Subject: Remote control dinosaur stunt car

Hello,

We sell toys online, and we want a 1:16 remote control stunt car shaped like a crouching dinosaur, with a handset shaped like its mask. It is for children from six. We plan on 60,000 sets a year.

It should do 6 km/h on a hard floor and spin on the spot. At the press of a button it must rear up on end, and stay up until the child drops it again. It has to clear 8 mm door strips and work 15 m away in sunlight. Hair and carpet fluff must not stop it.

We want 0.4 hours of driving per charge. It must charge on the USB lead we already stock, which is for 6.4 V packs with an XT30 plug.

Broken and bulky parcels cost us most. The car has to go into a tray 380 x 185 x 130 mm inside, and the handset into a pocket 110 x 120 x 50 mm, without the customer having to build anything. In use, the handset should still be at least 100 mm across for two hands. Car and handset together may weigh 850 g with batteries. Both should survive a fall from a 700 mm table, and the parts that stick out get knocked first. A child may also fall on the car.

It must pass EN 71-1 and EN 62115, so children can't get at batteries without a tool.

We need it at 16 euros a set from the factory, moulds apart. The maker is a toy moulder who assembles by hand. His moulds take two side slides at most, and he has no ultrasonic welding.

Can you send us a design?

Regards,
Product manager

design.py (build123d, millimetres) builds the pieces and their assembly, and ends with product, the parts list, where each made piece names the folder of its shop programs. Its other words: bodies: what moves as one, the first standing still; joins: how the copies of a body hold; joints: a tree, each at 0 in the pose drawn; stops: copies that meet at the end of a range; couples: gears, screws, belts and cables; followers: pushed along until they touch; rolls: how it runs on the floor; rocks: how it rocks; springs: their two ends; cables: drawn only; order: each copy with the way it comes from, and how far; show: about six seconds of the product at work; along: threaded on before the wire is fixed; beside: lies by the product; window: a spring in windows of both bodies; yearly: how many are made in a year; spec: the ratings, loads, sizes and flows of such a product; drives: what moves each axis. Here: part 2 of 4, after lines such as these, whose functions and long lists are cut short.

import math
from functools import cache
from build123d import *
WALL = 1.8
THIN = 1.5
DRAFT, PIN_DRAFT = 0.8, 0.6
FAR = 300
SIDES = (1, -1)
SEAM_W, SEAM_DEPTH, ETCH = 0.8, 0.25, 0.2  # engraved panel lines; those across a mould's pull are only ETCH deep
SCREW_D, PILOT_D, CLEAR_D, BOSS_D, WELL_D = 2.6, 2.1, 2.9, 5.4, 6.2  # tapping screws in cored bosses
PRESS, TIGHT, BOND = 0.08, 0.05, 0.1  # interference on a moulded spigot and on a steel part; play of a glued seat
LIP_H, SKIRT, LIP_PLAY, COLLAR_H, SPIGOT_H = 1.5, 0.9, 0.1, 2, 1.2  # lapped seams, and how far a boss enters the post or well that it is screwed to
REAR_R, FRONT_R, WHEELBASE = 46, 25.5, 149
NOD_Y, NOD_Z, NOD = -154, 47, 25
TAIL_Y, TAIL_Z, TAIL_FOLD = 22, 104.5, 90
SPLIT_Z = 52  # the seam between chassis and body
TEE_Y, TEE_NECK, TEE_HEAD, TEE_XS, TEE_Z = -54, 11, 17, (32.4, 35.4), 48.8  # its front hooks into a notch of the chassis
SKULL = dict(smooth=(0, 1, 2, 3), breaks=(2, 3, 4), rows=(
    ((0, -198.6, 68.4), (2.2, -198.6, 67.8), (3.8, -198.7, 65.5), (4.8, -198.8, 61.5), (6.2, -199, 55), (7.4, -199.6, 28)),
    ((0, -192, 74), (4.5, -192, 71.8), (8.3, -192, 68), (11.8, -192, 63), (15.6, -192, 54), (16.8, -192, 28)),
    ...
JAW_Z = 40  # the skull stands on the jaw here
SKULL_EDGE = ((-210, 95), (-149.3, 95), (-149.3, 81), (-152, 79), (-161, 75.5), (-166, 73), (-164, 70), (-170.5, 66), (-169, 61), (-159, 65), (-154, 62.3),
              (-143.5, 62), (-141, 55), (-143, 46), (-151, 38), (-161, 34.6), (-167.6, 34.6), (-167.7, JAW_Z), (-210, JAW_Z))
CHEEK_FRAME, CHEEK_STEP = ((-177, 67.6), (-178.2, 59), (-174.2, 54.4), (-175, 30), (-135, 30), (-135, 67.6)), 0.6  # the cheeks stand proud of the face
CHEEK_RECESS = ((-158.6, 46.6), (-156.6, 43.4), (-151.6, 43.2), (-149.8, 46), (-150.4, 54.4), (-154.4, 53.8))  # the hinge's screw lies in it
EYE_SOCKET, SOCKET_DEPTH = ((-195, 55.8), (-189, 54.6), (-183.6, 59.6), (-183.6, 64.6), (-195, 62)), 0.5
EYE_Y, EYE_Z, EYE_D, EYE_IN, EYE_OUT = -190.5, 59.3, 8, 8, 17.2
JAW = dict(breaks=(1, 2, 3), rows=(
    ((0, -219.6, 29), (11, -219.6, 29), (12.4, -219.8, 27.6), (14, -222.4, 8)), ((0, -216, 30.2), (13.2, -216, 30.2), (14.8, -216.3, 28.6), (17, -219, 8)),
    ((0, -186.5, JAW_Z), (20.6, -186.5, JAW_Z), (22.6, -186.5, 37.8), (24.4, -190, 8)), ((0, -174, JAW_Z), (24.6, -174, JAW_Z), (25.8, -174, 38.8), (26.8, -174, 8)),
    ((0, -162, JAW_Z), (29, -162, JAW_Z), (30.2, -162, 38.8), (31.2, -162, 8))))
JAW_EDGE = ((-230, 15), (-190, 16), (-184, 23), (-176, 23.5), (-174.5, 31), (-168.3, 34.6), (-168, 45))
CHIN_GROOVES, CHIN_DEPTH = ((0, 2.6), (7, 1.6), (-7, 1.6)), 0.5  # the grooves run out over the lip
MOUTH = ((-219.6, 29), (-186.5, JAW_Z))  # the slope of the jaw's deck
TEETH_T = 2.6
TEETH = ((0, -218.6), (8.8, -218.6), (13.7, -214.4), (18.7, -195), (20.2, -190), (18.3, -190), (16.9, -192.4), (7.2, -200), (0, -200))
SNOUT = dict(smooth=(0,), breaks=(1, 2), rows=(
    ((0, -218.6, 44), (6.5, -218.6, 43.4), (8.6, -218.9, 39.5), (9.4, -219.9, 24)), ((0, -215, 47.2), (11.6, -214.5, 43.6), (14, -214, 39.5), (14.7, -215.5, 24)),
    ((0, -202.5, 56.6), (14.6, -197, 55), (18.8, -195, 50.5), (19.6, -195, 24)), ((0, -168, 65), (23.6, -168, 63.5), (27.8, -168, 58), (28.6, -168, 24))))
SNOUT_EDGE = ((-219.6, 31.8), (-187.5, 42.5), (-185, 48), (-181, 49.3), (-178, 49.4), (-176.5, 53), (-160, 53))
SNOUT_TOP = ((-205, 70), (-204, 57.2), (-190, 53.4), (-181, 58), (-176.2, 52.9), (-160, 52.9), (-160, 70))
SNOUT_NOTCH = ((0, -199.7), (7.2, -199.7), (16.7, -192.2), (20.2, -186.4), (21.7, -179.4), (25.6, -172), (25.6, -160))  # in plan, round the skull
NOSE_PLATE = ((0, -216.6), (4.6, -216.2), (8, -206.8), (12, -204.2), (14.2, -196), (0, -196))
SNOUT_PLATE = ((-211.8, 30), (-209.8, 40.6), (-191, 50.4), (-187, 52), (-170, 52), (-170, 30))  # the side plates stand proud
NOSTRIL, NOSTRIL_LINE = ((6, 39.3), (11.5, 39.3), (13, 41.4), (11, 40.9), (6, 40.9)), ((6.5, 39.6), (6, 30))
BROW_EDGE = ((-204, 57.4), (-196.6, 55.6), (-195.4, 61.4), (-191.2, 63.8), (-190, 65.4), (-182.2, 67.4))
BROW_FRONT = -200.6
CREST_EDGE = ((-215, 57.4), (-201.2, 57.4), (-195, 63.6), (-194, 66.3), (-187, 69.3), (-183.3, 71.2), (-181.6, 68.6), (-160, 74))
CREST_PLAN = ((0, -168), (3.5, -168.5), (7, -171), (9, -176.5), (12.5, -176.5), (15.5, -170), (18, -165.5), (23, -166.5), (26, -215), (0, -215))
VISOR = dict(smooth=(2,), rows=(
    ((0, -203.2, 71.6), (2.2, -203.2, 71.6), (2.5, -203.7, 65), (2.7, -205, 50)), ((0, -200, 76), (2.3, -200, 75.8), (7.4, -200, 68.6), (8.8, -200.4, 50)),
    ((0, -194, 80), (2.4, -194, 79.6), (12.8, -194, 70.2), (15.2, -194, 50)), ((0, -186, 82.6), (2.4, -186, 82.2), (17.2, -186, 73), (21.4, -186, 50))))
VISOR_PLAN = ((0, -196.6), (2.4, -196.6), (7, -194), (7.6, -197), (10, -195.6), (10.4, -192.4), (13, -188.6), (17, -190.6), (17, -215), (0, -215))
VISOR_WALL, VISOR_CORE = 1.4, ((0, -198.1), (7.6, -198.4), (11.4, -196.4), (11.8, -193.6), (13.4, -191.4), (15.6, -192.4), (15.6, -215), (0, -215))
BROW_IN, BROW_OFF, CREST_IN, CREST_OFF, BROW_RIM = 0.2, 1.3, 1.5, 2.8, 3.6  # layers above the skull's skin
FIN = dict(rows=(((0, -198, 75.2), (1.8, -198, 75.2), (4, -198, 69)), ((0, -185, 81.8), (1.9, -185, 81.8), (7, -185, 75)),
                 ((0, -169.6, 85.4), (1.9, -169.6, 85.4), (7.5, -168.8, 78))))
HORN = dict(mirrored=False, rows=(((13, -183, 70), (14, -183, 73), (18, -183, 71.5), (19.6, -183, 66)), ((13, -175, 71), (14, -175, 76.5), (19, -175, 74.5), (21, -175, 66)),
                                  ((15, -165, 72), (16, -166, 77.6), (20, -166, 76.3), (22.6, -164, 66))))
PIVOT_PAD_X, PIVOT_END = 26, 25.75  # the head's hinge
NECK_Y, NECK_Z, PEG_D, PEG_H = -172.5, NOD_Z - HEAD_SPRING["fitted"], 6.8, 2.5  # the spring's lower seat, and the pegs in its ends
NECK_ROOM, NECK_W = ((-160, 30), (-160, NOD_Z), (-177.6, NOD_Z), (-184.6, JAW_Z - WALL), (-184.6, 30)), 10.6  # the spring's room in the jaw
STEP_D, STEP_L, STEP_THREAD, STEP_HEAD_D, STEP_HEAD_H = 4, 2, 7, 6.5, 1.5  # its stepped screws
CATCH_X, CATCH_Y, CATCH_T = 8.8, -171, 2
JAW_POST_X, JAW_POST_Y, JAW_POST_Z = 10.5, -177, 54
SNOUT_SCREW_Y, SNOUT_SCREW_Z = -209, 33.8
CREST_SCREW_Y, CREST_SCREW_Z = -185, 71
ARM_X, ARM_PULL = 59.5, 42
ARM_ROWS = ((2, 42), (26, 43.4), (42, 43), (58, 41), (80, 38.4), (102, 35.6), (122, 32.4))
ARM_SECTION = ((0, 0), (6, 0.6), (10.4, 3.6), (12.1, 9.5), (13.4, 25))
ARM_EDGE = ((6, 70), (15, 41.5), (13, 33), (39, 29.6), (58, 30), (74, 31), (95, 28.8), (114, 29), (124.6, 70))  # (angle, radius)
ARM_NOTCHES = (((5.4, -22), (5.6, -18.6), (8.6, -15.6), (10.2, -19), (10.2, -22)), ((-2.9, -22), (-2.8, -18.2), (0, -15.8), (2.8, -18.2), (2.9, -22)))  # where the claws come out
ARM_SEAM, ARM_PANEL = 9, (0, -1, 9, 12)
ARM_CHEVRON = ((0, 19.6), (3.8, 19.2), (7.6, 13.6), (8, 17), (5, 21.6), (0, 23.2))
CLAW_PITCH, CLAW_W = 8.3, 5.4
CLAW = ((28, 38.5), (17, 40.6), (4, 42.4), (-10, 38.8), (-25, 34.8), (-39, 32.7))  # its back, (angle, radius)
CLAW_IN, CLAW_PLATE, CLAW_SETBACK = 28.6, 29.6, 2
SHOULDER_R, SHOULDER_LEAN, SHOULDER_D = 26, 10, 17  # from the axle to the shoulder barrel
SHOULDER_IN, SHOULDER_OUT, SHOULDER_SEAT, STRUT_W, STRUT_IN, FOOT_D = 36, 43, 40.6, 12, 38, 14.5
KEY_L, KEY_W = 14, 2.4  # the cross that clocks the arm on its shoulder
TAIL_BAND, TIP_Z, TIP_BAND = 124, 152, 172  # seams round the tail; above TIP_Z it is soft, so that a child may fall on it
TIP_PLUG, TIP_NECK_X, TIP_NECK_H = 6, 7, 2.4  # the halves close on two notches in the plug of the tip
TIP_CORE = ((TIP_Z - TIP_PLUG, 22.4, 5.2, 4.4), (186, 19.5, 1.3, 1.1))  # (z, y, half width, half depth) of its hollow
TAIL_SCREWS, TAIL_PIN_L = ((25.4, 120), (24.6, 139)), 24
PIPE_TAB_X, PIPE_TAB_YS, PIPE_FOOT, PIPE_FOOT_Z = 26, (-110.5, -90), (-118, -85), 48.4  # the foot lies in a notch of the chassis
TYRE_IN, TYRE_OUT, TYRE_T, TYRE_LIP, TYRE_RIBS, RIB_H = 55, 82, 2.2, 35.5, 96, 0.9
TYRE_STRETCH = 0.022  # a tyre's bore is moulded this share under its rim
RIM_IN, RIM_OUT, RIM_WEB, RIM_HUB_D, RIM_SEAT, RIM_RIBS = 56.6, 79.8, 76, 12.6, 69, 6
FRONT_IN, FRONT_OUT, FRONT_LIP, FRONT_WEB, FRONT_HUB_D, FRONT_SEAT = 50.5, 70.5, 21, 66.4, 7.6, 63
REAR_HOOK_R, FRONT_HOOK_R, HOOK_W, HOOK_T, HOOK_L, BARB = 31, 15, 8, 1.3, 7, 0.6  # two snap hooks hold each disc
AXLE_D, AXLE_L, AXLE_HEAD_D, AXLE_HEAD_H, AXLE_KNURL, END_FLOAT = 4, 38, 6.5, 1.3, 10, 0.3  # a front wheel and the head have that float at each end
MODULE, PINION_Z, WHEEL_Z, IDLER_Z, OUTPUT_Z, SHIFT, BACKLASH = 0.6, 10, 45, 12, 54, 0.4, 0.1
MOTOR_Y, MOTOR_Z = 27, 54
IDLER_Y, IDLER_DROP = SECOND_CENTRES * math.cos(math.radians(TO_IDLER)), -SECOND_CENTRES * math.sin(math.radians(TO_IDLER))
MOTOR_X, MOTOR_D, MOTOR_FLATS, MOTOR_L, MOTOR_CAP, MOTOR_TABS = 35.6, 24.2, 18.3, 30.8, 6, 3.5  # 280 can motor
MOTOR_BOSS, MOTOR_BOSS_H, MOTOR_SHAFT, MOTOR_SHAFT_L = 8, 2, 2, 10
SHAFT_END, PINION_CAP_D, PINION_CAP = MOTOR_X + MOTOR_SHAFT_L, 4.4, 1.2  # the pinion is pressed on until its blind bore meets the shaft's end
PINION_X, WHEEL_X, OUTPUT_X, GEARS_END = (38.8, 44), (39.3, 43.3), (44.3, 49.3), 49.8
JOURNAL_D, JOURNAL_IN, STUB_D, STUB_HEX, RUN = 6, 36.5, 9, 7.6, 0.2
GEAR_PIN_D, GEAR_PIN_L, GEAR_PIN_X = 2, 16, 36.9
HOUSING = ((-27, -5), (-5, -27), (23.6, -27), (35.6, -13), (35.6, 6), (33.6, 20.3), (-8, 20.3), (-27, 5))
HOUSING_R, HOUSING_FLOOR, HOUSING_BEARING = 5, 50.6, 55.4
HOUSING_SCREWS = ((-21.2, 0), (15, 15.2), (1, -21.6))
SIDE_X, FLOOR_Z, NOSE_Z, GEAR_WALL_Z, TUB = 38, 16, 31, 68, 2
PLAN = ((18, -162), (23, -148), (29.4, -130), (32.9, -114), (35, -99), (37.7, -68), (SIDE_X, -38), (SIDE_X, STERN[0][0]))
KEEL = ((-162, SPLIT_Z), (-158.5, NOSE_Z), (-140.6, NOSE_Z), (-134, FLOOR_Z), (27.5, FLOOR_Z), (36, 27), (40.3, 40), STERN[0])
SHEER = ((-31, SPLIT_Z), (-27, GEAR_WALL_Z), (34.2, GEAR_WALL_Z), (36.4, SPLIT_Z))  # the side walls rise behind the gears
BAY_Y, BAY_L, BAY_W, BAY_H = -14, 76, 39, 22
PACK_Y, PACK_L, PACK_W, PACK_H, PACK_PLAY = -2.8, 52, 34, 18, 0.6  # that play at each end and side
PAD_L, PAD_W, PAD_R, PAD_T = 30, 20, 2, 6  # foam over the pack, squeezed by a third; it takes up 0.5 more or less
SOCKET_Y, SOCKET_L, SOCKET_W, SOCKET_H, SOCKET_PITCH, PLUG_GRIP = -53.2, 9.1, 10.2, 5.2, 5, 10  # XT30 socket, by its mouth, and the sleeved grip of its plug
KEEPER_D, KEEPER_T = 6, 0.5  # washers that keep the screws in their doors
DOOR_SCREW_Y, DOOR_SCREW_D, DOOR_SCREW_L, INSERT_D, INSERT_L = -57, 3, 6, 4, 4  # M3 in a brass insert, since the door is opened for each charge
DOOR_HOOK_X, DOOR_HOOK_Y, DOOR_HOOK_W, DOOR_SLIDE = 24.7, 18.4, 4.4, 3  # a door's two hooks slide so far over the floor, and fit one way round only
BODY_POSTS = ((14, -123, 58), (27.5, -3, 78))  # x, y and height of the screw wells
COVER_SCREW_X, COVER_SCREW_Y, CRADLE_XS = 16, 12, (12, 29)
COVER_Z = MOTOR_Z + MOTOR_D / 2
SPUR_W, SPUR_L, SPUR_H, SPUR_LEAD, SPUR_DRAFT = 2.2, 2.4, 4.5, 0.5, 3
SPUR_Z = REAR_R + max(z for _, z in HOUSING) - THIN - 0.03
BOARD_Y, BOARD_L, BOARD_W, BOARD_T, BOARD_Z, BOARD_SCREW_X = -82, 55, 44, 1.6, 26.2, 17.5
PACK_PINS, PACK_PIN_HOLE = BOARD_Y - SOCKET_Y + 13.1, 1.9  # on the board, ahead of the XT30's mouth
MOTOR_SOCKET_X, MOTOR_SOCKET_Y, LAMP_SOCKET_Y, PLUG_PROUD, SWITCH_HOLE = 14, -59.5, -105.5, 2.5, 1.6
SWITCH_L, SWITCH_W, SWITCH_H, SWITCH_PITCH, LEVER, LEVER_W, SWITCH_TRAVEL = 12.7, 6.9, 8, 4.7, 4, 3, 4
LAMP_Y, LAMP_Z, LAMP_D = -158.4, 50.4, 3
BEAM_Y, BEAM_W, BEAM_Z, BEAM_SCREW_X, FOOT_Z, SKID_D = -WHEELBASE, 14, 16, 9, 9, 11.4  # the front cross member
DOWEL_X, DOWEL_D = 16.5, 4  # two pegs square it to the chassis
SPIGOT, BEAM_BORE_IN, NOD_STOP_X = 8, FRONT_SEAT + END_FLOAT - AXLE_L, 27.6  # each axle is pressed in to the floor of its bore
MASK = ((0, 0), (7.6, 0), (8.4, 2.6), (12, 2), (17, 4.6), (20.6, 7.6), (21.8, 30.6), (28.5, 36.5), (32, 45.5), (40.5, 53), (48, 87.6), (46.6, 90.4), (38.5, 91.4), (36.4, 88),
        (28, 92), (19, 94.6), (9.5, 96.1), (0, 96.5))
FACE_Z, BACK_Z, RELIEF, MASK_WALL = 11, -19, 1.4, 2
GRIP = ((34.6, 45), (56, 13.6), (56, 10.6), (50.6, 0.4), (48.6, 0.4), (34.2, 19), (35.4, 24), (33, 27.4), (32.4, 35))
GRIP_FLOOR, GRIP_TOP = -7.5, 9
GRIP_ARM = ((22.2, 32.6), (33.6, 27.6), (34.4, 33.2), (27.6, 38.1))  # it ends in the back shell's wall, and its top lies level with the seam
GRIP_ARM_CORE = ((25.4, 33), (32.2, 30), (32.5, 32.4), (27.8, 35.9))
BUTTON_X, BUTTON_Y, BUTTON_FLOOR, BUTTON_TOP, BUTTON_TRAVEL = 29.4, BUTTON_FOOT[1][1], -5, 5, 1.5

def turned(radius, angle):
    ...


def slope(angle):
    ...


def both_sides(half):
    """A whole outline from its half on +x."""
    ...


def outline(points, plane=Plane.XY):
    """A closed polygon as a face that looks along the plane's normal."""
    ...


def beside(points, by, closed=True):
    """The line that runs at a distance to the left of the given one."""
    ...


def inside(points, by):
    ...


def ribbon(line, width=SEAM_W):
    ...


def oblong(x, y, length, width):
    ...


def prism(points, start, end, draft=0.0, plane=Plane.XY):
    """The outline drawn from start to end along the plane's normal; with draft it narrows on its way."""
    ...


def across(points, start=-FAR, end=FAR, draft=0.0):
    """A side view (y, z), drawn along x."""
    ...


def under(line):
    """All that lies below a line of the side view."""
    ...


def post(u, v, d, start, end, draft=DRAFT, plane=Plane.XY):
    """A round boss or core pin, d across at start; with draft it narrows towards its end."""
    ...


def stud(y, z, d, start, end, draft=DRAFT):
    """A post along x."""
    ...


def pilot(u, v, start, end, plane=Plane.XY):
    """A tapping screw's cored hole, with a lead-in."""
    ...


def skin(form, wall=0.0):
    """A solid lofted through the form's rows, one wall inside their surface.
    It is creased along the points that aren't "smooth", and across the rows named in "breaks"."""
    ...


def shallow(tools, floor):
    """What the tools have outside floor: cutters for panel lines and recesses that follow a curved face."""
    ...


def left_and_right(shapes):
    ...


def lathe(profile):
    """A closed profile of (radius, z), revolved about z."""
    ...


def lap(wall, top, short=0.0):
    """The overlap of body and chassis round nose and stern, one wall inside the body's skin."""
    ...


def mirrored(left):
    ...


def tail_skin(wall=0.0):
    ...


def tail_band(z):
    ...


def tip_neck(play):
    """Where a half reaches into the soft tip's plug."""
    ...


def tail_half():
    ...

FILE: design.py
def make_right_tail():
    with BuildPart() as half:
        add(tail_half())
        add([stud(y, z, WELL_D + 2, 0, 20, -PIN_DRAFT) & tail_skin(0.8) for y, z in TAIL_SCREWS])
        add([stud(y, z, WELL_D - 0.6, SPIGOT_H + THIN, 20, -PIN_DRAFT) for y, z in TAIL_SCREWS], mode=Mode.SUBTRACT)
        add([cut for y, z in TAIL_SCREWS for cut in (stud(y, z, CLEAR_D, -1, 5, 0), stud(y, z, BOSS_D + LIP_PLAY, SPIGOT_H, 0, -8))], mode=Mode.SUBTRACT)
    return mirrored(half.part)


def tip_core(grow=0.0):
    return Solid.make_loft([Wire(Edge.make_ellipse(wide + grow, deep + grow, Plane((0, y, z)))) for z, y, wide, deep in TIP_CORE])


def make_tail_tip():
    with BuildPart() as tip:
        add(tail_skin() & prism(oblong(0, 20, 60, 40), TIP_Z, 200))
        add(tail_band(TIP_BAND), mode=Mode.SUBTRACT)
        add(tail_skin(THIN + LIP_PLAY) & across(oblong(TAIL_Y, TIP_Z - TIP_PLUG / 2 + 0.5, 40, TIP_PLUG + 1)))
        add([tip_core(), *left_and_right([tip_neck(TIGHT)])], mode=Mode.SUBTRACT)
    return tip.part


# ================================================================ head
def skull_room(wall):
    """The skull's inside, with a flat pad at each side for the hinge's boss."""
    pad = prism(oblong(PIVOT_PAD_X + 5 + THIN - wall, NOD_Y, 10, 10), NOD_Z, 70, -PIN_DRAFT).fuse(prism(oblong(PIVOT_PAD_X + 5 + THIN - wall, NOD_Y, 10, 10), NOD_Z, 20, PIN_DRAFT))
    return skin(SKULL, wall).cut(*left_and_right([pad]))


def make_skull():
    with BuildPart() as fittings:
        add([post(s * JAW_POST_X, JAW_POST_Y, BOSS_D, JAW_POST_Z, 90, -PIN_DRAFT) for s in SIDES])
        add(post(0, CREST_SCREW_Y, BOSS_D + 3, CREST_SCREW_Z - THIN, 90, -1))
        add(skin(SKULL, 0.8), mode=Mode.INTERSECT)
    with BuildPart() as skull:
        add([skin(SKULL), *(skin(SKULL, -CHEEK_STEP) & across(CHEEK_FRAME, 12 * s, 40 * s) for s in SIDES)])
        add(shallow(left_and_right([across(EYE_SOCKET, 8, 30)]), skin(SKULL, SOCKET_DEPTH)), mode=Mode.SUBTRACT)
        add(left_and_right([stud(EYE_Y, EYE_Z, EYE_D + 2.2, 14.6, 6, -2)]))  # eyelids
        add(skull_room(THIN), mode=Mode.SUBTRACT)
        add(across(SKULL_EDGE), mode=Mode.INTERSECT)
        add(fittings.part)
        add([*(pilot(s * JAW_POST_X, JAW_POST_Y, JAW_POST_Z, JAW_POST_Z + 13) for s in SIDES), post(0, CREST_SCREW_Y, BOSS_D + 0.3, CREST_SCREW_Z, 90, -1)], mode=Mode.SUBTRACT)
        add([stud(EYE_Y, EYE_Z, EYE_D, -40, 40, 0), stud(NOD_Y, NOD_Z, STEP_D + RUN, -40, 40, 0), post(0, CREST_SCREW_Y, CLEAR_D, 60, 90, 0),
             *left_and_right([across(CHEEK_RECESS, PIVOT_END + STEP_L - END_FLOAT, 33, -10)])], mode=Mode.SUBTRACT)
    return skull.part


def make_eye_lens():
    r, long = (EYE_D - BOND) / 2, EYE_OUT - EYE_IN
    with BuildPart() as lens:
        with BuildSketch(Plane.XZ):
            with BuildLine():
                Polyline((0.5, long), (0, long), (0, long - 1.8), (1.2, long - 1.8), (r - 1.4, long - 3.4), (r - 1.3, 0), (r - 0.4, 0), (r - 0.04, 0.6), (r, long - 5.4),
                         (r, long - 2.6))
                RadiusArc((r, long - 2.6), (0.5, long), -4.4)
            make_face()
        revolve(axis=Axis.Z)
    return lens.part


def neck_room(grow=0.0):
    return across(inside(NECK_ROOM, -grow)) & prism(oblong(0, NECK_Y, NECK_W + 2 * grow + 0.5, 40), 30, 60, DRAFT)


def spring_peg(root, tip):
    """The peg that stands in an end of the head's spring, and its core."""
    back = root - math.copysign(THIN + 0.5, tip - root)
    return post(0, NECK_Y, PEG_D, root, tip, 5), post(0, NECK_Y, PEG_D - 2.6, back, tip - math.copysign(1.2, tip - root), 5)


def make_jaw():
    peg, core = spring_peg(NOD_Z, NOD_Z - PEG_H)
    hood = ((JAW_EDGE[-1][0] - 0.2, JAW_Z - 1), *beside(NECK_ROOM[1:4], -THIN, False)[1:2], (NECK_ROOM[3][0] - 1.3, JAW_Z - 1))
    with BuildPart() as neck:
        add(across((hood[0], (hood[0][0] - 0.2, hood[1][1]), *hood[1:])))
        add(prism(oblong(0, NECK_Y, NECK_W + 2 * THIN + 0.6, 40), JAW_Z - 1, 60, DRAFT), mode=Mode.INTERSECT)
    with BuildPart() as jaw:
        add(skin(JAW))
        add(shallow([prism(oblong(x, -225, w, 12.2), 10, 35, -PIN_DRAFT) for x, w in CHIN_GROOVES], skin(JAW, CHIN_DEPTH)), mode=Mode.SUBTRACT)
        add([skin(JAW, WALL), under(JAW_EDGE)], mode=Mode.SUBTRACT)
        add([neck.part, post(0, SNOUT_SCREW_Y, BOSS_D + 0.8, SNOUT_SCREW_Z, SNOUT_SCREW_Z - 4.4, -1),
             *(post(s * JAW_POST_X, JAW_POST_Y, WELL_D + 2.2, JAW_POST_Z, JAW_Z - 1, -DRAFT) for s in SIDES)])
        add([neck_room(), *(post(s * JAW_POST_X, JAW_POST_Y, WELL_D - 0.6, JAW_POST_Z - THIN, 30, -DRAFT) for s in SIDES)], mode=Mode.SUBTRACT)
        add(peg)
        add([core, *(post(x, y, CLEAR_D, 20, 60, 0) for x, y in ((0, SNOUT_SCREW_Y), (JAW_POST_X, JAW_POST_Y), (-JAW_POST_X, JAW_POST_Y)))], mode=Mode.SUBTRACT)
    return jaw.part


def mouth(lift):
    """All below the jaw's deck, raised by lift."""
    return under([(y, z + lift) for y, z in MOUTH])


def make_teeth():
    with BuildPart() as teeth:
        add(prism(both_sides(TEETH), 20, 50))
        add(mouth(0.05 + TEETH_T), mode=Mode.INTERSECT)
        add([mouth(0.05), post(0, SNOUT_SCREW_Y, BOSS_D + 1.2, 20, 50, 0)], mode=Mode.SUBTRACT)
    return teeth.part


def make_snout():
    nostrils = left_and_right([prism(NOSTRIL, 225, 212, 0, Plane.XZ)])
    with BuildPart() as snout:
        add(skin(SNOUT))
        add(shallow(nostrils, skin(SNOUT, 0.5)), mode=Mode.SUBTRACT)
        add(shallow(left_and_right([prism(ribbon(NOSTRIL_LINE), 225, 212, 0, Plane.XZ)]), skin(SNOUT, ETCH)), mode=Mode.SUBTRACT)
        add([skin(SNOUT, -0.3) & across(SNOUT_PLATE, 10 * s, 40 * s) for s in SIDES])
        add(skin(SNOUT, -0.45) & prism(both_sides(NOSE_PLATE), 42, 70))
        add([skin(SNOUT, THIN), under(SNOUT_EDGE), across(SNOUT_TOP), prism(both_sides(SNOUT_NOTCH), 20, 80)], mode=Mode.SUBTRACT)
        add(post(0, SNOUT_SCREW_Y, BOSS_D, SNOUT_SCREW_Z, 60, -PIN_DRAFT) & skin(SNOUT, 0.8))
        add(pilot(0, SNOUT_SCREW_Y, SNOUT_SCREW_Z, SNOUT_SCREW_Z + 14), mode=Mode.SUBTRACT)
    return snout.part


def brow_edge():
    return under((*BROW_EDGE, (-182, 72), (-181.4, 95)))


def eye_notches():
    return left_and_right([stud(EYE_Y, EYE_Z, EYE_D + 2.8, 5, 25, 0).fuse(across(oblong(EYE_Y, EYE_Z - 5, EYE_D + 2.8, 10), 5, 25))])


def make_brow():
    with BuildPart() as rim:
        add(skin(SKULL, -BROW_RIM))
        add(under(beside(CREST_EDGE, -0.12, False)), mode=Mode.INTERSECT)
        add(across(oblong(BROW_FRONT - 20, 60, 40, 40)), mode=Mode.SUBTRACT)
    with BuildPart() as brow:
        add([skin(SKULL, -BROW_OFF), rim.part])
        add([skin(SKULL, -BROW_IN), brow_edge(), post(0, CREST_SCREW_Y, BOSS_D + 0.5, 60, 90, 0), prism(oblong(0, CREST_SCREW_Y + 4, BOSS_D, 8), 60, 90)], mode=Mode.SUBTRACT)
        add(eye_notches(), mode=Mode.SUBTRACT)
    return brow.part


def make_crest():
    with BuildPart() as crest:
        add(skin(SKULL, -CREST_OFF) & prism(oblong(0, -178, 80, 38), 50, 95))
        add(skin(VISOR) & prism(both_sides(VISOR_PLAN), 62, 95, 1).fuse(prism(both_sides(VISOR_PLAN), 50, 62)))
        add([skin(FIN), *left_and_right([skin(HORN)])])
        add([skin(SKULL, -CREST_IN), under(CREST_EDGE)], mode=Mode.SUBTRACT)
        add(skin(VISOR, VISOR_WALL) & prism(inside(both_sides(VISOR_CORE), -0.5), 50, 95, 1), mode=Mode.SUBTRACT)
        add(prism(both_sides(CREST_PLAN), 50, 95, PIN_DRAFT), mode=Mode.INTERSECT)
        add(post(0, CREST_SCREW_Y, BOSS_D - 0.2, CREST_SCREW_Z, 90, -PIN_DRAFT) & skin(SKULL, -2))
        add(pilot(0, CREST_SCREW_Y, CREST_SCREW_Z, CREST_SCREW_Z + 8.4), mode=Mode.SUBTRACT)
    return crest.part


# ================================================================ arms: about the front axle, with z along the mould's pull
def round_axle(angle, radius):
    return turned(radius, angle - ARM_PULL)[::-1]


def arm_skin(wall=0.0):
    return skin(dict(smooth=(0, 1, 2, 3), breaks=(1,), rows=tuple(tuple((x, *round_axle(angle, radius - depth)) for x, depth in ARM_SECTION) for angle, radius in ARM_ROWS)), wall)


def arm_edge(lift=0.0):
    return under([(y, z + lift) for y, z in (round_axle(*point) for point in ARM_EDGE)])


@cache
def make_left_arm():
    hub = round_axle(90 - SHOULDER_LEAN, SHOULDER_R)
    bars = [[(hub[0] + u, hub[1] + v) for u, v in (round_axle(angle - SHOULDER_LEAN, s * KEY_L / 2) for s in SIDES)] for angle in (0, 90)]
    face, floor = SHOULDER_OUT + 0.1 - ARM_X, SHOULDER_OUT + 2.6 - ARM_X
    lines = [prism(oblong(0, ARM_SEAM, 40, SEAM_W), 33, 60), prism(oblong(*ARM_PANEL), 35, 60), prism(both_sides(ARM_CHEVRON), 26, 60)]
    with BuildPart() as arm:
        add(arm_skin())
        add(shallow(lines, arm_skin(SEAM_DEPTH + 0.1)), mode=Mode.SUBTRACT)
        add([arm_edge(), *left_and_right([prism(ARM_NOTCHES[0], 20, 60)]), prism(ARM_NOTCHES[1], 20, 60)], mode=Mode.SUBTRACT)
        add(stud(*hub, SHOULDER_D, face, face + 8.4, -DRAFT))
        add([arm_skin(THIN), stud(*hub, KEY_L - 0.4, face, floor)], mode=Mode.SUBTRACT)
        add([stud(*hub, BOSS_D, floor, SHOULDER_SEAT - ARM_X, PIN_DRAFT), *(across(ribbon(bar, KEY_W), floor, SHOULDER_SEAT + 0.2 - ARM_X, PIN_DRAFT) for bar in bars)])
        add(pilot(*hub, SHOULDER_SEAT - ARM_X, SHOULDER_SEAT - ARM_X + 7.2, Plane.YZ), mode=Mode.SUBTRACT)
        add(post(0, 0, BOSS_D, CLAW_PLATE + THIN, 42.2, -PIN_DRAFT))
        add(pilot(0, 0, CLAW_PLATE + THIN, 41), mode=Mode.SUBTRACT)
    return arm.part


def make_right_arm():
    return mirrored(make_left_arm())


def claw_inside():
    """The room that the claws leave for the wheel."""
    arc = [round_axle(a, CLAW_IN) for a in range(-39, 26, 8)]
    return under((*arc, (arc[-1][0] + 0.4, CLAW_PLATE)))


def claw(x, setback, wall=0.0):
    """One ridged claw; with a wall, the pocket that hollows it from behind."""
    rows = []
    for angle, radius in CLAW[1:5] if wall else CLAW:
        radius -= setback * (radius - CLAW[-1][1]) / 10 + wall * 1.2
        corners = [(round_axle(angle - 9 * (wall and angle > 10), r), narrow) for r, narrow in ((radius, 0.5 * (not wall) + 0.1), (radius - 1.4, 0), (20, 0))]
        rows.append(tuple((CLAW_W / 2 - wall - narrow * 1.6 - (z - 20) * 0.012, y, z) for (y, z), narrow in corners))
    if wall:
        back = [row[0][1:] for row in rows]
        return Pos(x) * (across((*back, (back[-1][0] - 0.4, -5), (back[0][0] + 0.8, -5)), -5, 5) & prism(oblong(0, 0, CLAW_W - 2 * wall + 0.5, 120), 0, 50, 0.7))
    return Pos(x) * skin(dict(breaks=(2,), rows=tuple(rows)))


def make_claws():
    row = ((-CLAW_PITCH, CLAW_SETBACK), (0, 0), (CLAW_PITCH, CLAW_SETBACK))
    with BuildPart() as claws:
        add([claw(x, setback) for x, setback in row])
        add([claw(x, setback, THIN) for x, setback in row], mode=Mode.SUBTRACT)
        add(prism(oblong(0, -3.5, 19, 15), CLAW_PLATE - 4, CLAW_PLATE + THIN, 1))
        add([claw_inside(), post(0, 0, CLEAR_D, 20, 40, 0)], mode=Mode.SUBTRACT)
        add(arm_place(0).inverse() * under(((0, FOOT_Z),)), mode=Mode.SUBTRACT)  # the tips end level with the skids, to clear door strips
        add(prism(oblong(0, -2, 40, 38), 10, 60).cut(arm_edge(-0.2), arm_skin(THIN + 0.15)), mode=Mode.SUBTRACT)
    return claws.part


def spigot(gap):
    """The cross member's square end, along z. It clocks the shoulder, which the front wheel's hub keeps on."""
    return prism(oblong(0, 0, SPIGOT + gap, SPIGOT + gap), STRUT_IN - 1, SHOULDER_OUT, PIN_DRAFT)


def make_shoulder():
    with BuildPart() as shoulder:
        add([post(SHOULDER_R, 0, SHOULDER_D, SHOULDER_OUT, SHOULDER_IN), post(0, 0, FOOT_D, SHOULDER_OUT, STRUT_IN)])
        fillet(shoulder.edges().group_by(Axis.Z)[0], 1.2)
        add(prism(oblong(SHOULDER_R / 2, 0, SHOULDER_R, STRUT_W), SHOULDER_OUT, STRUT_IN, DRAFT))
        add([prism(oblong(12.3, 0, 8.6, STRUT_W - 6), SHOULDER_OUT, SHOULDER_OUT - THIN, DRAFT), post(SHOULDER_R, 0, BOSS_D + RUN, SHOULDER_OUT, SHOULDER_SEAT, PIN_DRAFT),
             *(prism(oblong(SHOULDER_R, 0, *size), SHOULDER_OUT, SHOULDER_SEAT, PIN_DRAFT) for size in ((KEY_L + RUN, KEY_W + RUN), (KEY_W + RUN, KEY_L + RUN))),
             *(post(SHOULDER_R + u, v, 2.6, SHOULDER_OUT, SHOULDER_IN + THIN) for u, v in (turned(5.7, 45 + 90 * k) for k in range(4)))], mode=Mode.SUBTRACT)
        add([post(SHOULDER_R, 0, WELL_D - 0.4, SHOULDER_IN, SHOULDER_SEAT - THIN), post(SHOULDER_R, 0, CLEAR_D, 30, 50, 0), spigot(0),
             prism(oblong(0, 0, SPIGOT + 1, SPIGOT + 1), STRUT_IN, STRUT_IN + 0.7, 45)], mode=Mode.SUBTRACT)
    return shoulder.part


# ================================================================ wheels and gears: about z, which counts from the car's middle
TREAD_R = REAR_R - RIB_H
DRUM_R = TREAD_R - TYRE_T
TYRE_MID = (TYRE_IN + TYRE_OUT) / 2


def tread(end, phase):
    """One of the two staggered rows of ribs, from the tyre's middle to its shoulder."""
    corners = ((-0.3, TREAD_R), (-0.2, REAR_R), (0.2, REAR_R), (0.3, TREAD_R))
    return prism([turned(r, (k + phase + part) * 360 / TYRE_RIBS) for k in range(TYRE_RIBS) for part, r in corners], TYRE_MID, end, PIN_DRAFT)


def make_tyre():
    wall, bore = TYRE_OUT - 2, round(DRUM_R * (1 - TYRE_STRETCH), 1)
    with BuildPart() as tyre:
        add([tread(wall, 0.25), tread(TYRE_IN, 0.75)])
        with BuildSketch(Plane.XZ) as side:
            Polygon((0, wall), (TREAD_R - 0.2, wall), (TREAD_R - 0.3, TYRE_OUT), (0, TYRE_OUT), align=None)
            fillet([v for v in side.vertices() if v.X > DRUM_R and v.Y > wall + 1], 1.8)
        revolve(axis=Axis.Z)
        with BuildSketch(Plane.XZ) as room:
            Polygon((0, TYRE_IN), (bore - 0.4, TYRE_IN), (bore - 0.4, RIM_IN), (bore, RIM_IN), (bore - 0.25, RIM_OUT), (TYRE_LIP + 2.2, RIM_OUT),
                    (TYRE_LIP + 1.9, RIM_WEB + 1.8),
                    (TYRE_LIP, RIM_WEB + 1.8), (TYRE_LIP + 0.6, TYRE_OUT), (TYRE_LIP + 4, TYRE_OUT), (TYRE_LIP + 4, TYRE_OUT + 1), (0, TYRE_OUT + 1), align=None)
            fillet([v for v in room.vertices() if abs(v.Y - TYRE_OUT) < 0.1 and v.X < TYRE_LIP + 1], 1.6)
        revolve(axis=Axis.Z, mode=Mode.SUBTRACT)
    return tyre.part


def hexagon(flats):
    return [turned(flats / math.sqrt(3), 60 * k) for k in range(6)]


def hook_seats(radius, face):
    """The collars behind a wheel's web on which its disc's hooks catch, and the windows in them."""
    middle, long = radius + 0.1 - (HOOK_T + 1.4) / 2, HOOK_T + 1.4
    return (left_and_right([prism(oblong(middle, 0, long + 2.8, HOOK_W + 3.2), face - 1, face - HOOK_L, DRAFT)]),
            left_and_right([prism(oblong(middle, 0, long, HOOK_W + 0.4), face - HOOK_L, face + 1, -PIN_DRAFT)]))


def make_rim():
    hub, (bosses, holes) = RIM_HUB_D / 2, hook_seats(REAR_HOOK_R, RIM_WEB)
    with BuildPart() as rim:
        with BuildSketch(Plane.XZ):
            Polygon((DRUM_R + 0.1, RIM_IN), (DRUM_R - 0.15, RIM_OUT), (DRUM_R - 1.9, RIM_OUT), (DRUM_R - 2, RIM_WEB), (3.3, RIM_WEB), (3.2, RIM_SEAT + WALL),
                    (CLEAR_D / 2, RIM_SEAT + WALL),
                    (CLEAR_D / 2, RIM_SEAT), (2, RIM_SEAT), (2, RIM_IN), (hub, RIM_IN), (hub + 0.2, RIM_WEB - THIN), (DRUM_R - 1.8, RIM_WEB - THIN), (DRUM_R - 1.5, RIM_IN),
                    align=None)
        revolve(axis=Axis.Z)
        spoke = prism(oblong((hub + DRUM_R) / 2 - 1, 0, DRUM_R - hub, 1.3), RIM_WEB - 1, RIM_WEB - 9, PIN_DRAFT)
        add([*bosses, *(spoke.rotate(Axis.Z, 360 * (k + 0.5) / RIM_RIBS) for k in range(RIM_RIBS))])
        add([*holes, prism(hexagon(STUB_HEX + 0.3), RIM_IN, RIM_SEAT, PIN_DRAFT), post(0, 0, STUB_D + 1.4, RIM_IN, RIM_IN + 1.4, 45)], mode=Mode.SUBTRACT)
    return rim.part


def disc(radius, hook_r):
    """Each hook bends 2% as it goes in; a blade frees it from behind the wheel."""
    back = hook_r - HOOK_T
    hook = ((back - 0.15, 0), (hook_r, 0), (hook_r, -HOOK_L - 0.15), (hook_r + BARB, -HOOK_L - 0.15), (hook_r + BARB - 0.02, -HOOK_L - 0.8),
            (back + 0.8, -HOOK_L - 3), (back, -HOOK_L - 3))
    with BuildPart() as cover:
        Cylinder(radius, THIN, align=(Align.CENTER, Align.CENTER, Align.MIN))
        add(left_and_right([prism(hook, -HOOK_W, HOOK_W, 0, Plane.XZ) & prism(oblong(hook_r, 0, 10, HOOK_W), 0, -HOOK_L - 4, PIN_DRAFT)]))
    return cover.part


def make_rear_disc():
    return disc(TYRE_LIP - 0.2, REAR_HOOK_R)


def make_front_disc():
    return disc(FRONT_LIP - 0.4, FRONT_HOOK_R)


def make_front_wheel():
    hub, bore, (bosses, holes) = FRONT_HUB_D / 2, (AXLE_D + RUN) / 2, hook_seats(FRONT_HOOK_R, FRONT_WEB)
    well, foot = AXLE_HEAD_D / 2 + 0.4, SHOULDER_OUT + END_FLOAT
    with BuildPart() as wheel:
        with BuildSketch(Plane.XZ) as section:
            Polygon((FRONT_R, FRONT_IN), (FRONT_R - 0.2, FRONT_OUT), (FRONT_LIP + 0.2, FRONT_OUT), (FRONT_LIP - 0.2, FRONT_WEB), (well + 0.1, FRONT_WEB), (well, FRONT_SEAT),
                    (bore + 0.12, FRONT_SEAT), (bore, FRONT_IN), (bore + 0.07, foot + 0.5), (bore + 0.4, foot), (hub - 0.2, foot), (hub, FRONT_SEAT - THIN),
                    (hub + 1.3, FRONT_SEAT - THIN), (hub + 1.4, FRONT_WEB - THIN),
                    (FRONT_LIP + 1.1, FRONT_WEB - THIN), (FRONT_LIP + 1.4, FRONT_OUT - 2), (FRONT_R - 1.8, FRONT_OUT - 2), (FRONT_R - 1.6, FRONT_IN), align=None)
            fillet([v for v in section.vertices() if v.Y > FRONT_OUT - 0.1], 1.3)
        revolve(axis=Axis.Z)
        add(bosses)
        add(holes, mode=Mode.SUBTRACT)
    return wheel.part


def axle_profile():
    r, head = AXLE_D / 2, AXLE_HEAD_D / 2
    return ((0, -AXLE_L), (r - 0.3, -AXLE_L), (r, 0.5 - AXLE_L), (r, 0), (head, 0), (head, AXLE_HEAD_H - 0.3), (head - 0.3, AXLE_HEAD_H), (0, AXLE_HEAD_H))


def make_stub_axle():
    with BuildPart() as axle:
        with BuildSketch(Plane.XZ):
            Polygon(*axle_profile(), align=None)
        revolve(axis=Axis.Z)
    return axle.part

def gear_face(teeth, shift, z):
    """Involute teeth of 20 degrees, the first one on +x, thinned for backlash."""
    pitch = MODULE * teeth / 2
    base, root, tip = pitch * math.cos(math.radians(20)), pitch + MODULE * (shift - 1.25), pitch + MODULE * (shift + (0.85 if teeth < 17 else 1))
    involute = lambda r: math.tan(a := math.acos(base / r)) - a
    half = lambda r: math.degrees((MODULE * (math.pi / 2 + 2 * shift * slope(20)) - BACKLASH / 2) / (2 * pitch) + involute(pitch) - involute(max(r, base)))
    low, edges = max(base, root), []
    for k in range(teeth):
        at = lambda r, side, tooth=k: (*turned(r, 360 * tooth / teeth + side * half(r)), z)
        edges += [Edge.make_three_point_arc(*(at(r, side) for r in (low, (low + tip) / 2, tip))) for side in SIDES]
        edges += [Edge.make_line(at(tip, -1), at(tip, 1)), Edge.make_line(at(root, 1), at(root, -1, k + 1))]
        edges += [Edge.make_line(at(root, side), at(low, side)) for side in SIDES if low > root]
    return Face(Wire(edges))


def make_pinion():
    with BuildPart() as pinion:
        extrude(gear_face(PINION_Z, SHIFT, PINION_X[0]), PINION_X[1] - PINION_X[0], dir=(0, 0, 1))
        add(post(0, 0, PINION_CAP_D, PINION_X[1], SHAFT_END + PINION_CAP))
        add([post(0, 0, MOTOR_SHAFT - TIGHT, 30, SHAFT_END, 0), post(0, 0, MOTOR_SHAFT + 0.5, PINION_X[0], PINION_X[0] + 0.4, 45)], mode=Mode.SUBTRACT)
    return pinion.part


def make_compound_gear():
    rim = MODULE * WHEEL_Z / 2 - 2.6
    with BuildPart() as gear:
        extrude(gear_face(WHEEL_Z, -SHIFT, WHEEL_X[0]), WHEEL_X[1] - WHEEL_X[0], dir=(0, 0, 1))
        extrude(gear_face(IDLER_Z, SHIFT, WHEEL_X[1]).rotate(Axis.Z, 180 / IDLER_Z), GEARS_END - WHEEL_X[1], dir=(0, 0, 1))
        add([lathe(((2.7, WHEEL_X[0]), (rim, WHEEL_X[0]), (rim - 0.1, WHEEL_X[1] - WALL), (2.8, WHEEL_X[1] - WALL))), post(0, 0, GEAR_PIN_D + 0.15, 30, 60, 0)], mode=Mode.SUBTRACT)
    return gear.part


def make_output_gear():
    rim, r, j = MODULE * OUTPUT_Z / 2 - 2.8, STUB_D / 2, JOURNAL_D / 2
    with BuildPart() as gear:
        extrude(gear_face(OUTPUT_Z, -SHIFT, OUTPUT_X[0]), OUTPUT_X[1] - OUTPUT_X[0], dir=(0, 0, 1))
        add(lathe(((r + 0.2, OUTPUT_X[0]), (rim, OUTPUT_X[0]), (rim - 0.1, OUTPUT_X[1] - 2), (r + 0.3, OUTPUT_X[1] - 2))), mode=Mode.SUBTRACT)
        add(lathe(((0, JOURNAL_IN), (j - 0.4, JOURNAL_IN), (j, JOURNAL_IN + 0.4), (j, OUTPUT_X[0] + 1), (r + 1.4, OUTPUT_X[1] - 1), (r + 1.4, GEARS_END), (r, GEARS_END),
                   (r, RIM_IN - 0.2), (0, RIM_IN - 0.2))))
        add(prism(hexagon(STUB_HEX + 0.15), RIM_IN - 0.2, RIM_SEAT, PIN_DRAFT))
        add([post(0, 0, 3.6, JOURNAL_IN, RIM_IN, PIN_DRAFT), pilot(0, 0, RIM_SEAT, RIM_IN + 1.6)], mode=Mode.SUBTRACT)
    return gear.part


@cache
def make_left_gear_housing():
    top = HOUSING_FLOOR + THIN
    with BuildPart() as housing:
        for wall, end, mode in ((0, top, Mode.ADD), (THIN, HOUSING_FLOOR, Mode.SUBTRACT)):
            with BuildSketch(Plane.XY.offset(SIDE_X)) as plan:
                add(outline(inside(HOUSING, wall)))
                fillet(plan.vertices(), HOUSING_R - wall)
            extrude(amount=end - SIDE_X, taper=DRAFT, mode=mode)
        add([post(0, 0, STUB_D + 3.8, GEARS_END + RUN, HOUSING_BEARING), post(IDLER_Y, -IDLER_DROP, 5.4, GEARS_END + RUN, top + 2.1)])
        add(post(MOTOR_Y, MOTOR_Z - REAR_R, 3, HOUSING_FLOOR, SHAFT_END + PINION_CAP + 0.5))  # the pinion can't walk out of mesh past this pip
        collars = [post(y, z, BOSS_D + 3.4, HOUSING_FLOOR + 0.5, GEARS_END - 0.4) - post(y, z, BOSS_D + LIP_PLAY, HOUSING_FLOOR, 45, -5) for y, z in HOUSING_SCREWS]
        add(collars)  # they centre the wheel's outer bearing on the chassis's three bosses
        add([post(0, 0, STUB_D + RUN, HOUSING_BEARING, GEARS_END, -PIN_DRAFT), post(0, 0, STUB_D + 1, GEARS_END + RUN, GEARS_END + RUN + 0.4, 45),
             post(IDLER_Y, -IDLER_DROP, GEAR_PIN_D + 0.05, 45, GEAR_PIN_X + GEAR_PIN_L + 0.1, 0),
             *(post(y, z, CLEAR_D, 45, 60, 0) for y, z in HOUSING_SCREWS)], mode=Mode.SUBTRACT)
    return housing.part


def make_right_gear_housing():
    with BuildPart() as housing:
        add(mirror(make_left_gear_housing(), Plane.XZ, mode=Mode.PRIVATE))
    return housing.part


# ================================================================ chassis
def tub_room(wall):
    """The chassis's inside, which widens upwards."""
    return (prism(inside(both_sides(PLAN), wall - (80 - SPLIT_Z) * slope(PIN_DRAFT)), 80, 0, PIN_DRAFT)
            & across(inside(((KEEL[0][0] - 5, 82), *KEEL[1:-1], (KEEL[-1][0] + 0.75, 82)), wall)))


def above_sheer():
    return across(((-FAR, SPLIT_Z), *SHEER, (FAR, SPLIT_Z), (FAR, FAR), (-FAR, FAR)))


def motor_seat(gap, start, end):
    """The motor's section, open upwards."""
    walls = prism(oblong(0, MOTOR_Y, 2 * FAR, MOTOR_FLATS + 2 * gap), MOTOR_Z - 14, 80, -PIN_DRAFT)
    return walls & stud(MOTOR_Y, MOTOR_Z, MOTOR_D + 2 * gap, start, end, 0).fuse(across(oblong(MOTOR_Y, MOTOR_Z + 15, 30, 30), start, end))


def bay_room(grow=0.0):
    return prism(inside(oblong(0, BAY_Y, BAY_W, BAY_L), -grow), FLOOR_Z, FLOOR_Z + BAY_H + grow, DRAFT)


def socket_way():
    """The slot in the bay's front wall, through which the pack is plugged into the receiver."""
    return prism(oblong(0, BAY_Y - BAY_L / 2 - 0.6, SOCKET_W + 0.8, 3), BOARD_Z - SOCKET_H - 0.3, FLOOR_Z + BAY_H + 3, -DRAFT)


def hook_window(x, y, start, end):
    """Where a door's hook comes through the floor; y is the hook's heel."""
    return prism(oblong(x, y - (DOOR_SLIDE + WALL) / 2, DOOR_HOOK_W + 0.5, DOOR_SLIDE + WALL + 0.5), start, end)


def door_hook(x, y, face, floor):
    """A hook that rises from a door's face through a floor of that thickness, and reaches over it."""
    seat = face + floor + 0.15
    side = ((y - WALL, face - 1), (y, face - 1), (y, seat), (y + DOOR_SLIDE - 1, seat), (y + DOOR_SLIDE, seat + 0.5), (y + DOOR_SLIDE - 0.1, seat + WALL), (y - WALL + 0.1, seat + WALL))
    return across(side) & prism(oblong(x, y, DOOR_HOOK_W, 20), face - 1, seat + WALL + 1, PIN_DRAFT)


def make_chassis():
    floor, bay_top = FLOOR_Z + 1, FLOOR_Z + BAY_H
    posts = [(s * x, y, z) for x, y, z in BODY_POSTS for s in SIDES]
    with BuildPart() as motor_bed:
        add([prism(oblong(s * x, MOTOR_Y + 3, 1.2, 32), SPLIT_Z - 1, floor, -PIN_DRAFT) for x in CRADLE_XS for s in SIDES])
        add(motor_seat(0.03, -50, 50), mode=Mode.SUBTRACT)
        add(prism(oblong(0, MOTOR_Y + 6.5, 2 * (MOTOR_X - MOTOR_L) - 0.3, 1.2), MOTOR_Z - 4.5, floor, -PIN_DRAFT))  # parts the two motors
        add(across(inside((*KEEL[1:], (KEEL[-1][0], 80), (KEEL[1][0], 80)), 1)), mode=Mode.INTERSECT)
    with BuildPart() as chassis:
        add(prism(both_sides(PLAN), FLOOR_Z, 80))
        add(across((*KEEL, (KEEL[-1][0], 80), (KEEL[0][0], 80))), mode=Mode.INTERSECT)
        add(above_sheer(), mode=Mode.SUBTRACT)
        add(lap(SKIRT + LIP_PLAY, SPLIT_Z + LIP_H, RUN))
        catch = across(((CATCH_Y - 0.2, SPLIT_Z), (CATCH_Y, JAW_Z + 0.6), (CATCH_Y + 0.6, JAW_Z), (LAMP_Y, JAW_Z), (LAMP_Y, SPLIT_Z)))
        add(left_and_right([catch & prism(oblong(CATCH_X, CATCH_Y, CATCH_T, 40), SPLIT_Z, JAW_Z, PIN_DRAFT)]))
        notches = [across(oblong(TEE_Y, TEE_Z + 4.8, TEE_NECK + 0.4, 10), 30, 45), across(oblong(sum(PIPE_FOOT) / 2, PIPE_FOOT_Z + 5, PIPE_FOOT[1] - PIPE_FOOT[0] + 0.5, 10), 25, 45)]
        add([tub_room(TUB), *left_and_right(notches)], mode=Mode.SUBTRACT)
        # inside: pack bay, motor bed, screw wells and bosses
        add([bay_room(WALL), motor_bed.part, post(0, DOOR_SCREW_Y, 2 * INSERT_D, FLOOR_Z + INSERT_L + 0.4, floor, -PIN_DRAFT),
             *(post(x, y, WELL_D + 2.6, z + COLLAR_H, floor, -PIN_DRAFT) for x, y, z in posts),
             *left_and_right([post(BOARD_SCREW_X, BOARD_Y, BOSS_D, BOARD_Z, floor, -PIN_DRAFT), post(COVER_SCREW_X, COVER_SCREW_Y, BOSS_D, COVER_Z, bay_top + 1, -PIN_DRAFT),
                              *(post(PIPE_TAB_X, y, BOSS_D, PIPE_FOOT_Z, floor, -PIN_DRAFT) for y in PIPE_TAB_YS),
                              post(BEAM_SCREW_X, BEAM_Y, BOSS_D, NOSE_Z + 9.5, NOSE_Z + 1, -PIN_DRAFT),
                              *(post(BOARD_SCREW_X + 2.6, BOARD_Y + s * (BOARD_L / 2 - 2), 2.6, BOARD_Z, floor, -PIN_DRAFT) for s in SIDES)])])
        # outside: gear bearings, housing bosses and the head's hinge
        add(left_and_right([stud(0, REAR_R, JOURNAL_D + 3.4, SIDE_X, OUTPUT_X[0] - RUN), stud(IDLER_Y, REAR_R - IDLER_DROP, 5, SIDE_X, WHEEL_X[0] - RUN),
                            *(stud(y, REAR_R + z, BOSS_D, HOUSING_FLOOR, SIDE_X, -PIN_DRAFT) for y, z in HOUSING_SCREWS),
                            stud(NOD_Y, NOD_Z, BOSS_D + 1, PIVOT_END, 19, -DRAFT) - tub_room(TUB - 0.5)]))
        add([bay_room(), socket_way(), post(0, DOOR_SCREW_Y, INSERT_D, FLOOR_Z, FLOOR_Z + INSERT_L + 1, 0),
             *(post(x, y, WELL_D - 0.4, z - WALL, FLOOR_Z, -PIN_DRAFT) for x, y, z in posts), *(post(x, y, BOSS_D + RUN, z, z + COLLAR_H, -8) for x, y, z in posts),
             prism(oblong(0, BOARD_Y, LEVER_W + 1, LEVER + SWITCH_TRAVEL + 1), 10, 20),
             *left_and_right([pilot(BOARD_SCREW_X, BOARD_Y, BOARD_Z, FLOOR_Z + THIN), pilot(COVER_SCREW_X, COVER_SCREW_Y, COVER_Z, COVER_Z - 15),
                              *(pilot(PIPE_TAB_X, y, PIPE_FOOT_Z, PIPE_FOOT_Z - 12) for y in PIPE_TAB_YS),
                              *(post(PIPE_TAB_X, y, 3, FLOOR_Z, PIPE_FOOT_Z - 14, PIN_DRAFT) for y in PIPE_TAB_YS),
                              pilot(BEAM_SCREW_X, BEAM_Y, NOSE_Z, NOSE_Z + 8), post(DOWEL_X, BEAM_Y, DOWEL_D + LIP_PLAY, NOSE_Z, NOSE_Z + TUB + 1, 0),
                              hook_window(DOOR_HOOK_X, DOOR_HOOK_Y, FLOOR_Z, FLOOR_Z + TUB + 1)])], mode=Mode.SUBTRACT)
        add(left_and_right([prism(oblong(BAY_W / 2 - 2.5, PACK_Y - PACK_L / 2 - PACK_PLAY - 0.9, 6, 1.8), bay_top + 1, FLOOR_Z + 5, PIN_DRAFT)]))  # they keep the pack off its plug
        add([*(post(x, y, CLEAR_D, z - 3, z + 1, 0) for x, y, z in posts),
             prism(oblong(0, LAMP_Z + 3.4, LAMP_D + 0.1, 10), 165, 158, 0, Plane.XZ),
             *left_and_right([stud(0, REAR_R, JOURNAL_D + RUN, 33, 50, 0), stud(IDLER_Y, REAR_R - IDLER_DROP, GEAR_PIN_D + 0.02, GEAR_PIN_X - 0.05, 50, 0),
                              pilot(NOD_Y, NOD_Z, PIVOT_END, 17, Plane.YZ),
                              stud(MOTOR_Y, MOTOR_Z, MOTOR_BOSS + 0.1, 33, 40, 0).fuse(across(oblong(MOTOR_Y, MOTOR_Z + 15, MOTOR_BOSS + 0.1, 30), 33, 40)),
                              *(pilot(y, REAR_R + z, HOUSING_FLOOR, SIDE_X + 0.5, Plane.YZ) for y, z in HOUSING_SCREWS)])], mode=Mode.SUBTRACT)
    return chassis.part


def spur_width(bottom):
    """What lies between the two sides of the cover's left spur."""
    return prism(oblong(SIDE_X + SPUR_L / 2, MOTOR_Y, SPUR_L + 3, SPUR_W), COVER_Z, bottom, SPUR_DRAFT)


def make_motor_cover():
    front, rear = COVER_SCREW_Y - 4, MOTOR_Y + MOTOR_FLATS / 2 - 0.8
    root, face, tip = SIDE_X - 1, SIDE_X - 0.1, SIDE_X + SPUR_L
    spur = ((root, SPUR_Z - SPUR_H), (tip, SPUR_Z - SPUR_LEAD), (tip - SPUR_LEAD / slope(30), SPUR_Z), (face + 0.03, SPUR_Z), (face, COVER_Z), (root, COVER_Z))
    with BuildPart() as cover:
        with BuildSketch(Plane.XY.offset(COVER_Z)):
            with Locations((0, (front + rear) / 2)):
                RectangleRounded(2 * (MOTOR_X - 0.6), rear - front, 1.5)
            with Locations((COVER_SCREW_X, COVER_SCREW_Y), (-COVER_SCREW_X, COVER_SCREW_Y)):
                Circle(CLEAR_D / 2, mode=Mode.SUBTRACT)
        extrude(amount=WALL)
        add([prism(oblong(s * x, MOTOR_Y, 1.3, MOTOR_FLATS - 2), COVER_Z + 0.5, COVER_Z - 3, DRAFT) - stud(MOTOR_Y, MOTOR_Z, MOTOR_D, -50, 50, 0) for x in CRADLE_XS for s in SIDES])
        add(left_and_right([prism(oblong(SIDE_X - 2, MOTOR_Y, 3.8, MOTOR_BOSS - 0.2), COVER_Z, COVER_Z + WALL),
                            prism(oblong(SIDE_X - 1, MOTOR_Y, 1.8, MOTOR_BOSS - 0.2), COVER_Z, MOTOR_Z + MOTOR_BOSS / 2, DRAFT)]))  # closes the slot over the motor's boss
        add(left_and_right([prism(spur, -FAR, FAR, 0, Plane.XZ) & spur_width(SPUR_Z - SPUR_H)]))
        add(left_and_right([prism(oblong(COVER_SCREW_X + s * 4, (front + rear) / 2 - 1, 1.3, rear - front - 3), COVER_Z + 1, COVER_Z + 5, DRAFT) for s in SIDES]))
    return cover.part


def make_pack_door():
    with BuildPart() as door:
        with BuildSketch(Plane.XY.offset(FLOOR_Z)):
            with Locations((0, BAY_Y)):
                RectangleRounded(BAY_W + 4, BAY_L + 3, 2)
            with Locations((0, DOOR_HOOK_Y - 5)):
                RectangleRounded(2 * DOOR_HOOK_X + DOOR_HOOK_W + 2.4, 10, 1)
            with Locations((0, DOOR_SCREW_Y + 4)):
                SlotCenterToCenter(8, 10, 90)
            with Locations((0, DOOR_SCREW_Y)):
                Circle(DOOR_SCREW_D / 2 + 0.2, mode=Mode.SUBTRACT)
        extrude(amount=-WALL)
        add([prism(oblong(s * (BAY_W / 2 - 1.1), BAY_Y + DOOR_SLIDE / 2, THIN, BAY_L - DOOR_SLIDE - 2), FLOOR_Z, FLOOR_Z + 4, 2) for s in SIDES])  # they stiffen it, beside the pack
        add([door_hook(s * DOOR_HOOK_X, DOOR_HOOK_Y, FLOOR_Z, TUB) for s in SIDES])
        add(post(0, DOOR_SCREW_Y, KEEPER_D + 0.4, FLOOR_Z, FLOOR_Z - KEEPER_T, 0), mode=Mode.SUBTRACT)
    return door.part


def make_pack_pad():
    with BuildPart() as pad:
        with BuildSketch():
            RectangleRounded(PAD_L, PAD_W, PAD_R)
        extrude(amount=PAD_T)
    return pad.part


def make_cross_member():
    end, feet, barrel = STRUT_IN - 0.05, [s * BEAM_SCREW_X for s in SIDES], AXLE_D + 3
    plan, nod = oblong(0, BEAM_Y, 2 * end, BEAM_W), Pos(0, NOD_Y, NOD_Z) * Rot(NOD, 0, 0) * Pos(0, -NOD_Y, -NOD_Z)
    cheek = [tuple((nod * Pos(0, y, z)).position)[1:] for y, z in (SKULL_EDGE[-3], SKULL_EDGE[-4])]
    peg, core = spring_peg(NECK_Z, NECK_Z + PEG_H)
    with BuildPart() as room:
        add(prism(inside(plan, WALL), BEAM_Z, NOSE_Z - WALL, 1))
        add(left_and_right([stud(BEAM_Y, FRONT_R, barrel, BEAM_BORE_IN - 1, end, 0), prism(oblong((BEAM_BORE_IN + end) / 2, BEAM_Y, end - BEAM_BORE_IN + 1, barrel), FRONT_R, NOSE_Z, -1),
                            prism(oblong(BEAM_BORE_IN - 1, BEAM_Y, WALL, BEAM_W), BEAM_Z, NOSE_Z, -PIN_DRAFT)]), mode=Mode.SUBTRACT)
    with BuildPart() as beam:
        add(prism(plan, BEAM_Z, NOSE_Z, 1))
        chamfer(beam.edges().filter_by(Axis.X).group_by(Axis.Z)[-1], 1)
        for wall, root, mode in ((0, BEAM_Y - BEAM_W / 2 + 1, Mode.ADD), (THIN, BEAM_Y - BEAM_W / 2, Mode.SUBTRACT)):  # the tongue under the head's spring
            width, tip = NECK_W - 2 * wall, NECK_Y - NECK_W / 2 + wall
            add(prism(both_sides(((0, tip), (width / 4, tip), (width / 2, tip + width / 4), (width / 2, root), (0, root))), BEAM_Z, NECK_Z - wall, 1), mode=mode)
        add(room.part, mode=Mode.SUBTRACT)
        add([post(x, BEAM_Y, SKID_D, NOSE_Z - 1, FOOT_Z) for x in feet])  # the screw wells reach down as skids
        fillet(beam.edges().group_by(Axis.Z)[0], 1.2)
        add([peg, *left_and_right([outboard(1, BEAM_Y, FRONT_R, 90 + SHOULDER_LEAN) * spigot(PRESS)])])
        add(left_and_right([post(DOWEL_X, BEAM_Y, DOWEL_D, NOSE_Z, NOSE_Z + TUB - 0.5, 0), post(DOWEL_X, BEAM_Y, DOWEL_D, NOSE_Z + TUB - 0.5, NOSE_Z + TUB, 45)]))
        add(left_and_right([prism(oblong(NOD_STOP_X, NOD_Y - 3.4, 3.4, 6), BEAM_Z, 40, PIN_DRAFT) & under(cheek)]))  # the nodding head comes to rest on these
        add([core, *(post(x, BEAM_Y, SKID_D - 3.8, FOOT_Z, NOSE_Z - WALL) for x in feet),
             *left_and_right([stud(BEAM_Y, FRONT_R, AXLE_D - TIGHT, BEAM_BORE_IN, 50, 0), stud(BEAM_Y, FRONT_R, AXLE_D + 0.8, SHOULDER_OUT, SHOULDER_OUT - 0.8, 30)])], mode=Mode.SUBTRACT)
        add([post(x, BEAM_Y, CLEAR_D, 20, 40, 0) for x in feet], mode=Mode.SUBTRACT)
    return beam.part


def outboard(side, y, z, spin=0.0, x=0.0):
    """The place of a piece whose z points out of the car's side, and whose x points to the rear."""
    return Location(Plane((side * x, y, z), x_dir=(0, 1, 0), z_dir=(side, 0, 0))) * Rot(0, 0, side * spin)


def make_receiver_board():
    with BuildPart() as board:
        with BuildSketch():
            RectangleRounded(BOARD_W, BOARD_L, 2)
            with Locations((BOARD_SCREW_X, 0), (-BOARD_SCREW_X, 0)):
                Circle(CLEAR_D / 2, mode=Mode.SUBTRACT)
            with GridLocations(1, SWITCH_PITCH, 1, 3):
                Circle(SWITCH_HOLE / 2, mode=Mode.SUBTRACT)
            with Locations(*((s * SOCKET_PITCH / 2, PACK_PINS) for s in SIDES)):
                Circle(PACK_PIN_HOLE / 2, mode=Mode.SUBTRACT)
        extrude(amount=BOARD_T)
    return board.part


# ================================================================ handset
def mask_room(end):
    """The inside of the shell that reaches from the seam to end."""
    return prism(inside(both_sides(MASK), MASK_WALL), 0, end - math.copysign(THIN, end), 1.5)


def mask_lap(wall, top):
    """The overlap of the two shells, from one wall inside their outline."""
    return prism(inside(both_sides(MASK), wall), 0, top, 1.5) - prism(inside(both_sides(MASK), MASK_WALL + (top > LIP_H) * 0.2), 0, top)


def button_ways():
    """The shoulder buttons' way through the top wall."""
    return left_and_right([prism(oblong(BUTTON_X, 92, 17.3, 14), BUTTON_FLOOR - 0.25, BUTTON_TOP + 0.25)])


def hand_grip():
    """The right grip, hollowed from behind, with the arm that joins it to the back shell."""
    with BuildPart() as pocket:
        add(prism(inside((*GRIP[:2], (49.8, 0), *GRIP[5:]), THIN), GRIP_FLOOR, GRIP_TOP - THIN, 1.5))
        add([prism(oblong(42, y + s * 0.7, 24, 1.4), GRIP_FLOOR, GRIP_TOP, -PIN_DRAFT) for (_, y), s in zip(GRIP_ARM[1:3], SIDES)], mode=Mode.SUBTRACT)  # two ribs carry the arm on
    with BuildPart() as grip:
        add([prism(GRIP, GRIP_FLOOR, GRIP_TOP, 1.5), prism(GRIP_ARM, GRIP_FLOOR, 0, PIN_DRAFT)])
        add([*pocket.solids(), prism(GRIP_ARM_CORE, GRIP_FLOOR, -WALL, 1)], mode=Mode.SUBTRACT)
    return grip.part


def rib(x, y, length, width, top, root):
    """A rib that is length by width at its top, and grows towards its root."""
    return prism(oblong(x, y, length, width), top, root, -PIN_DRAFT)
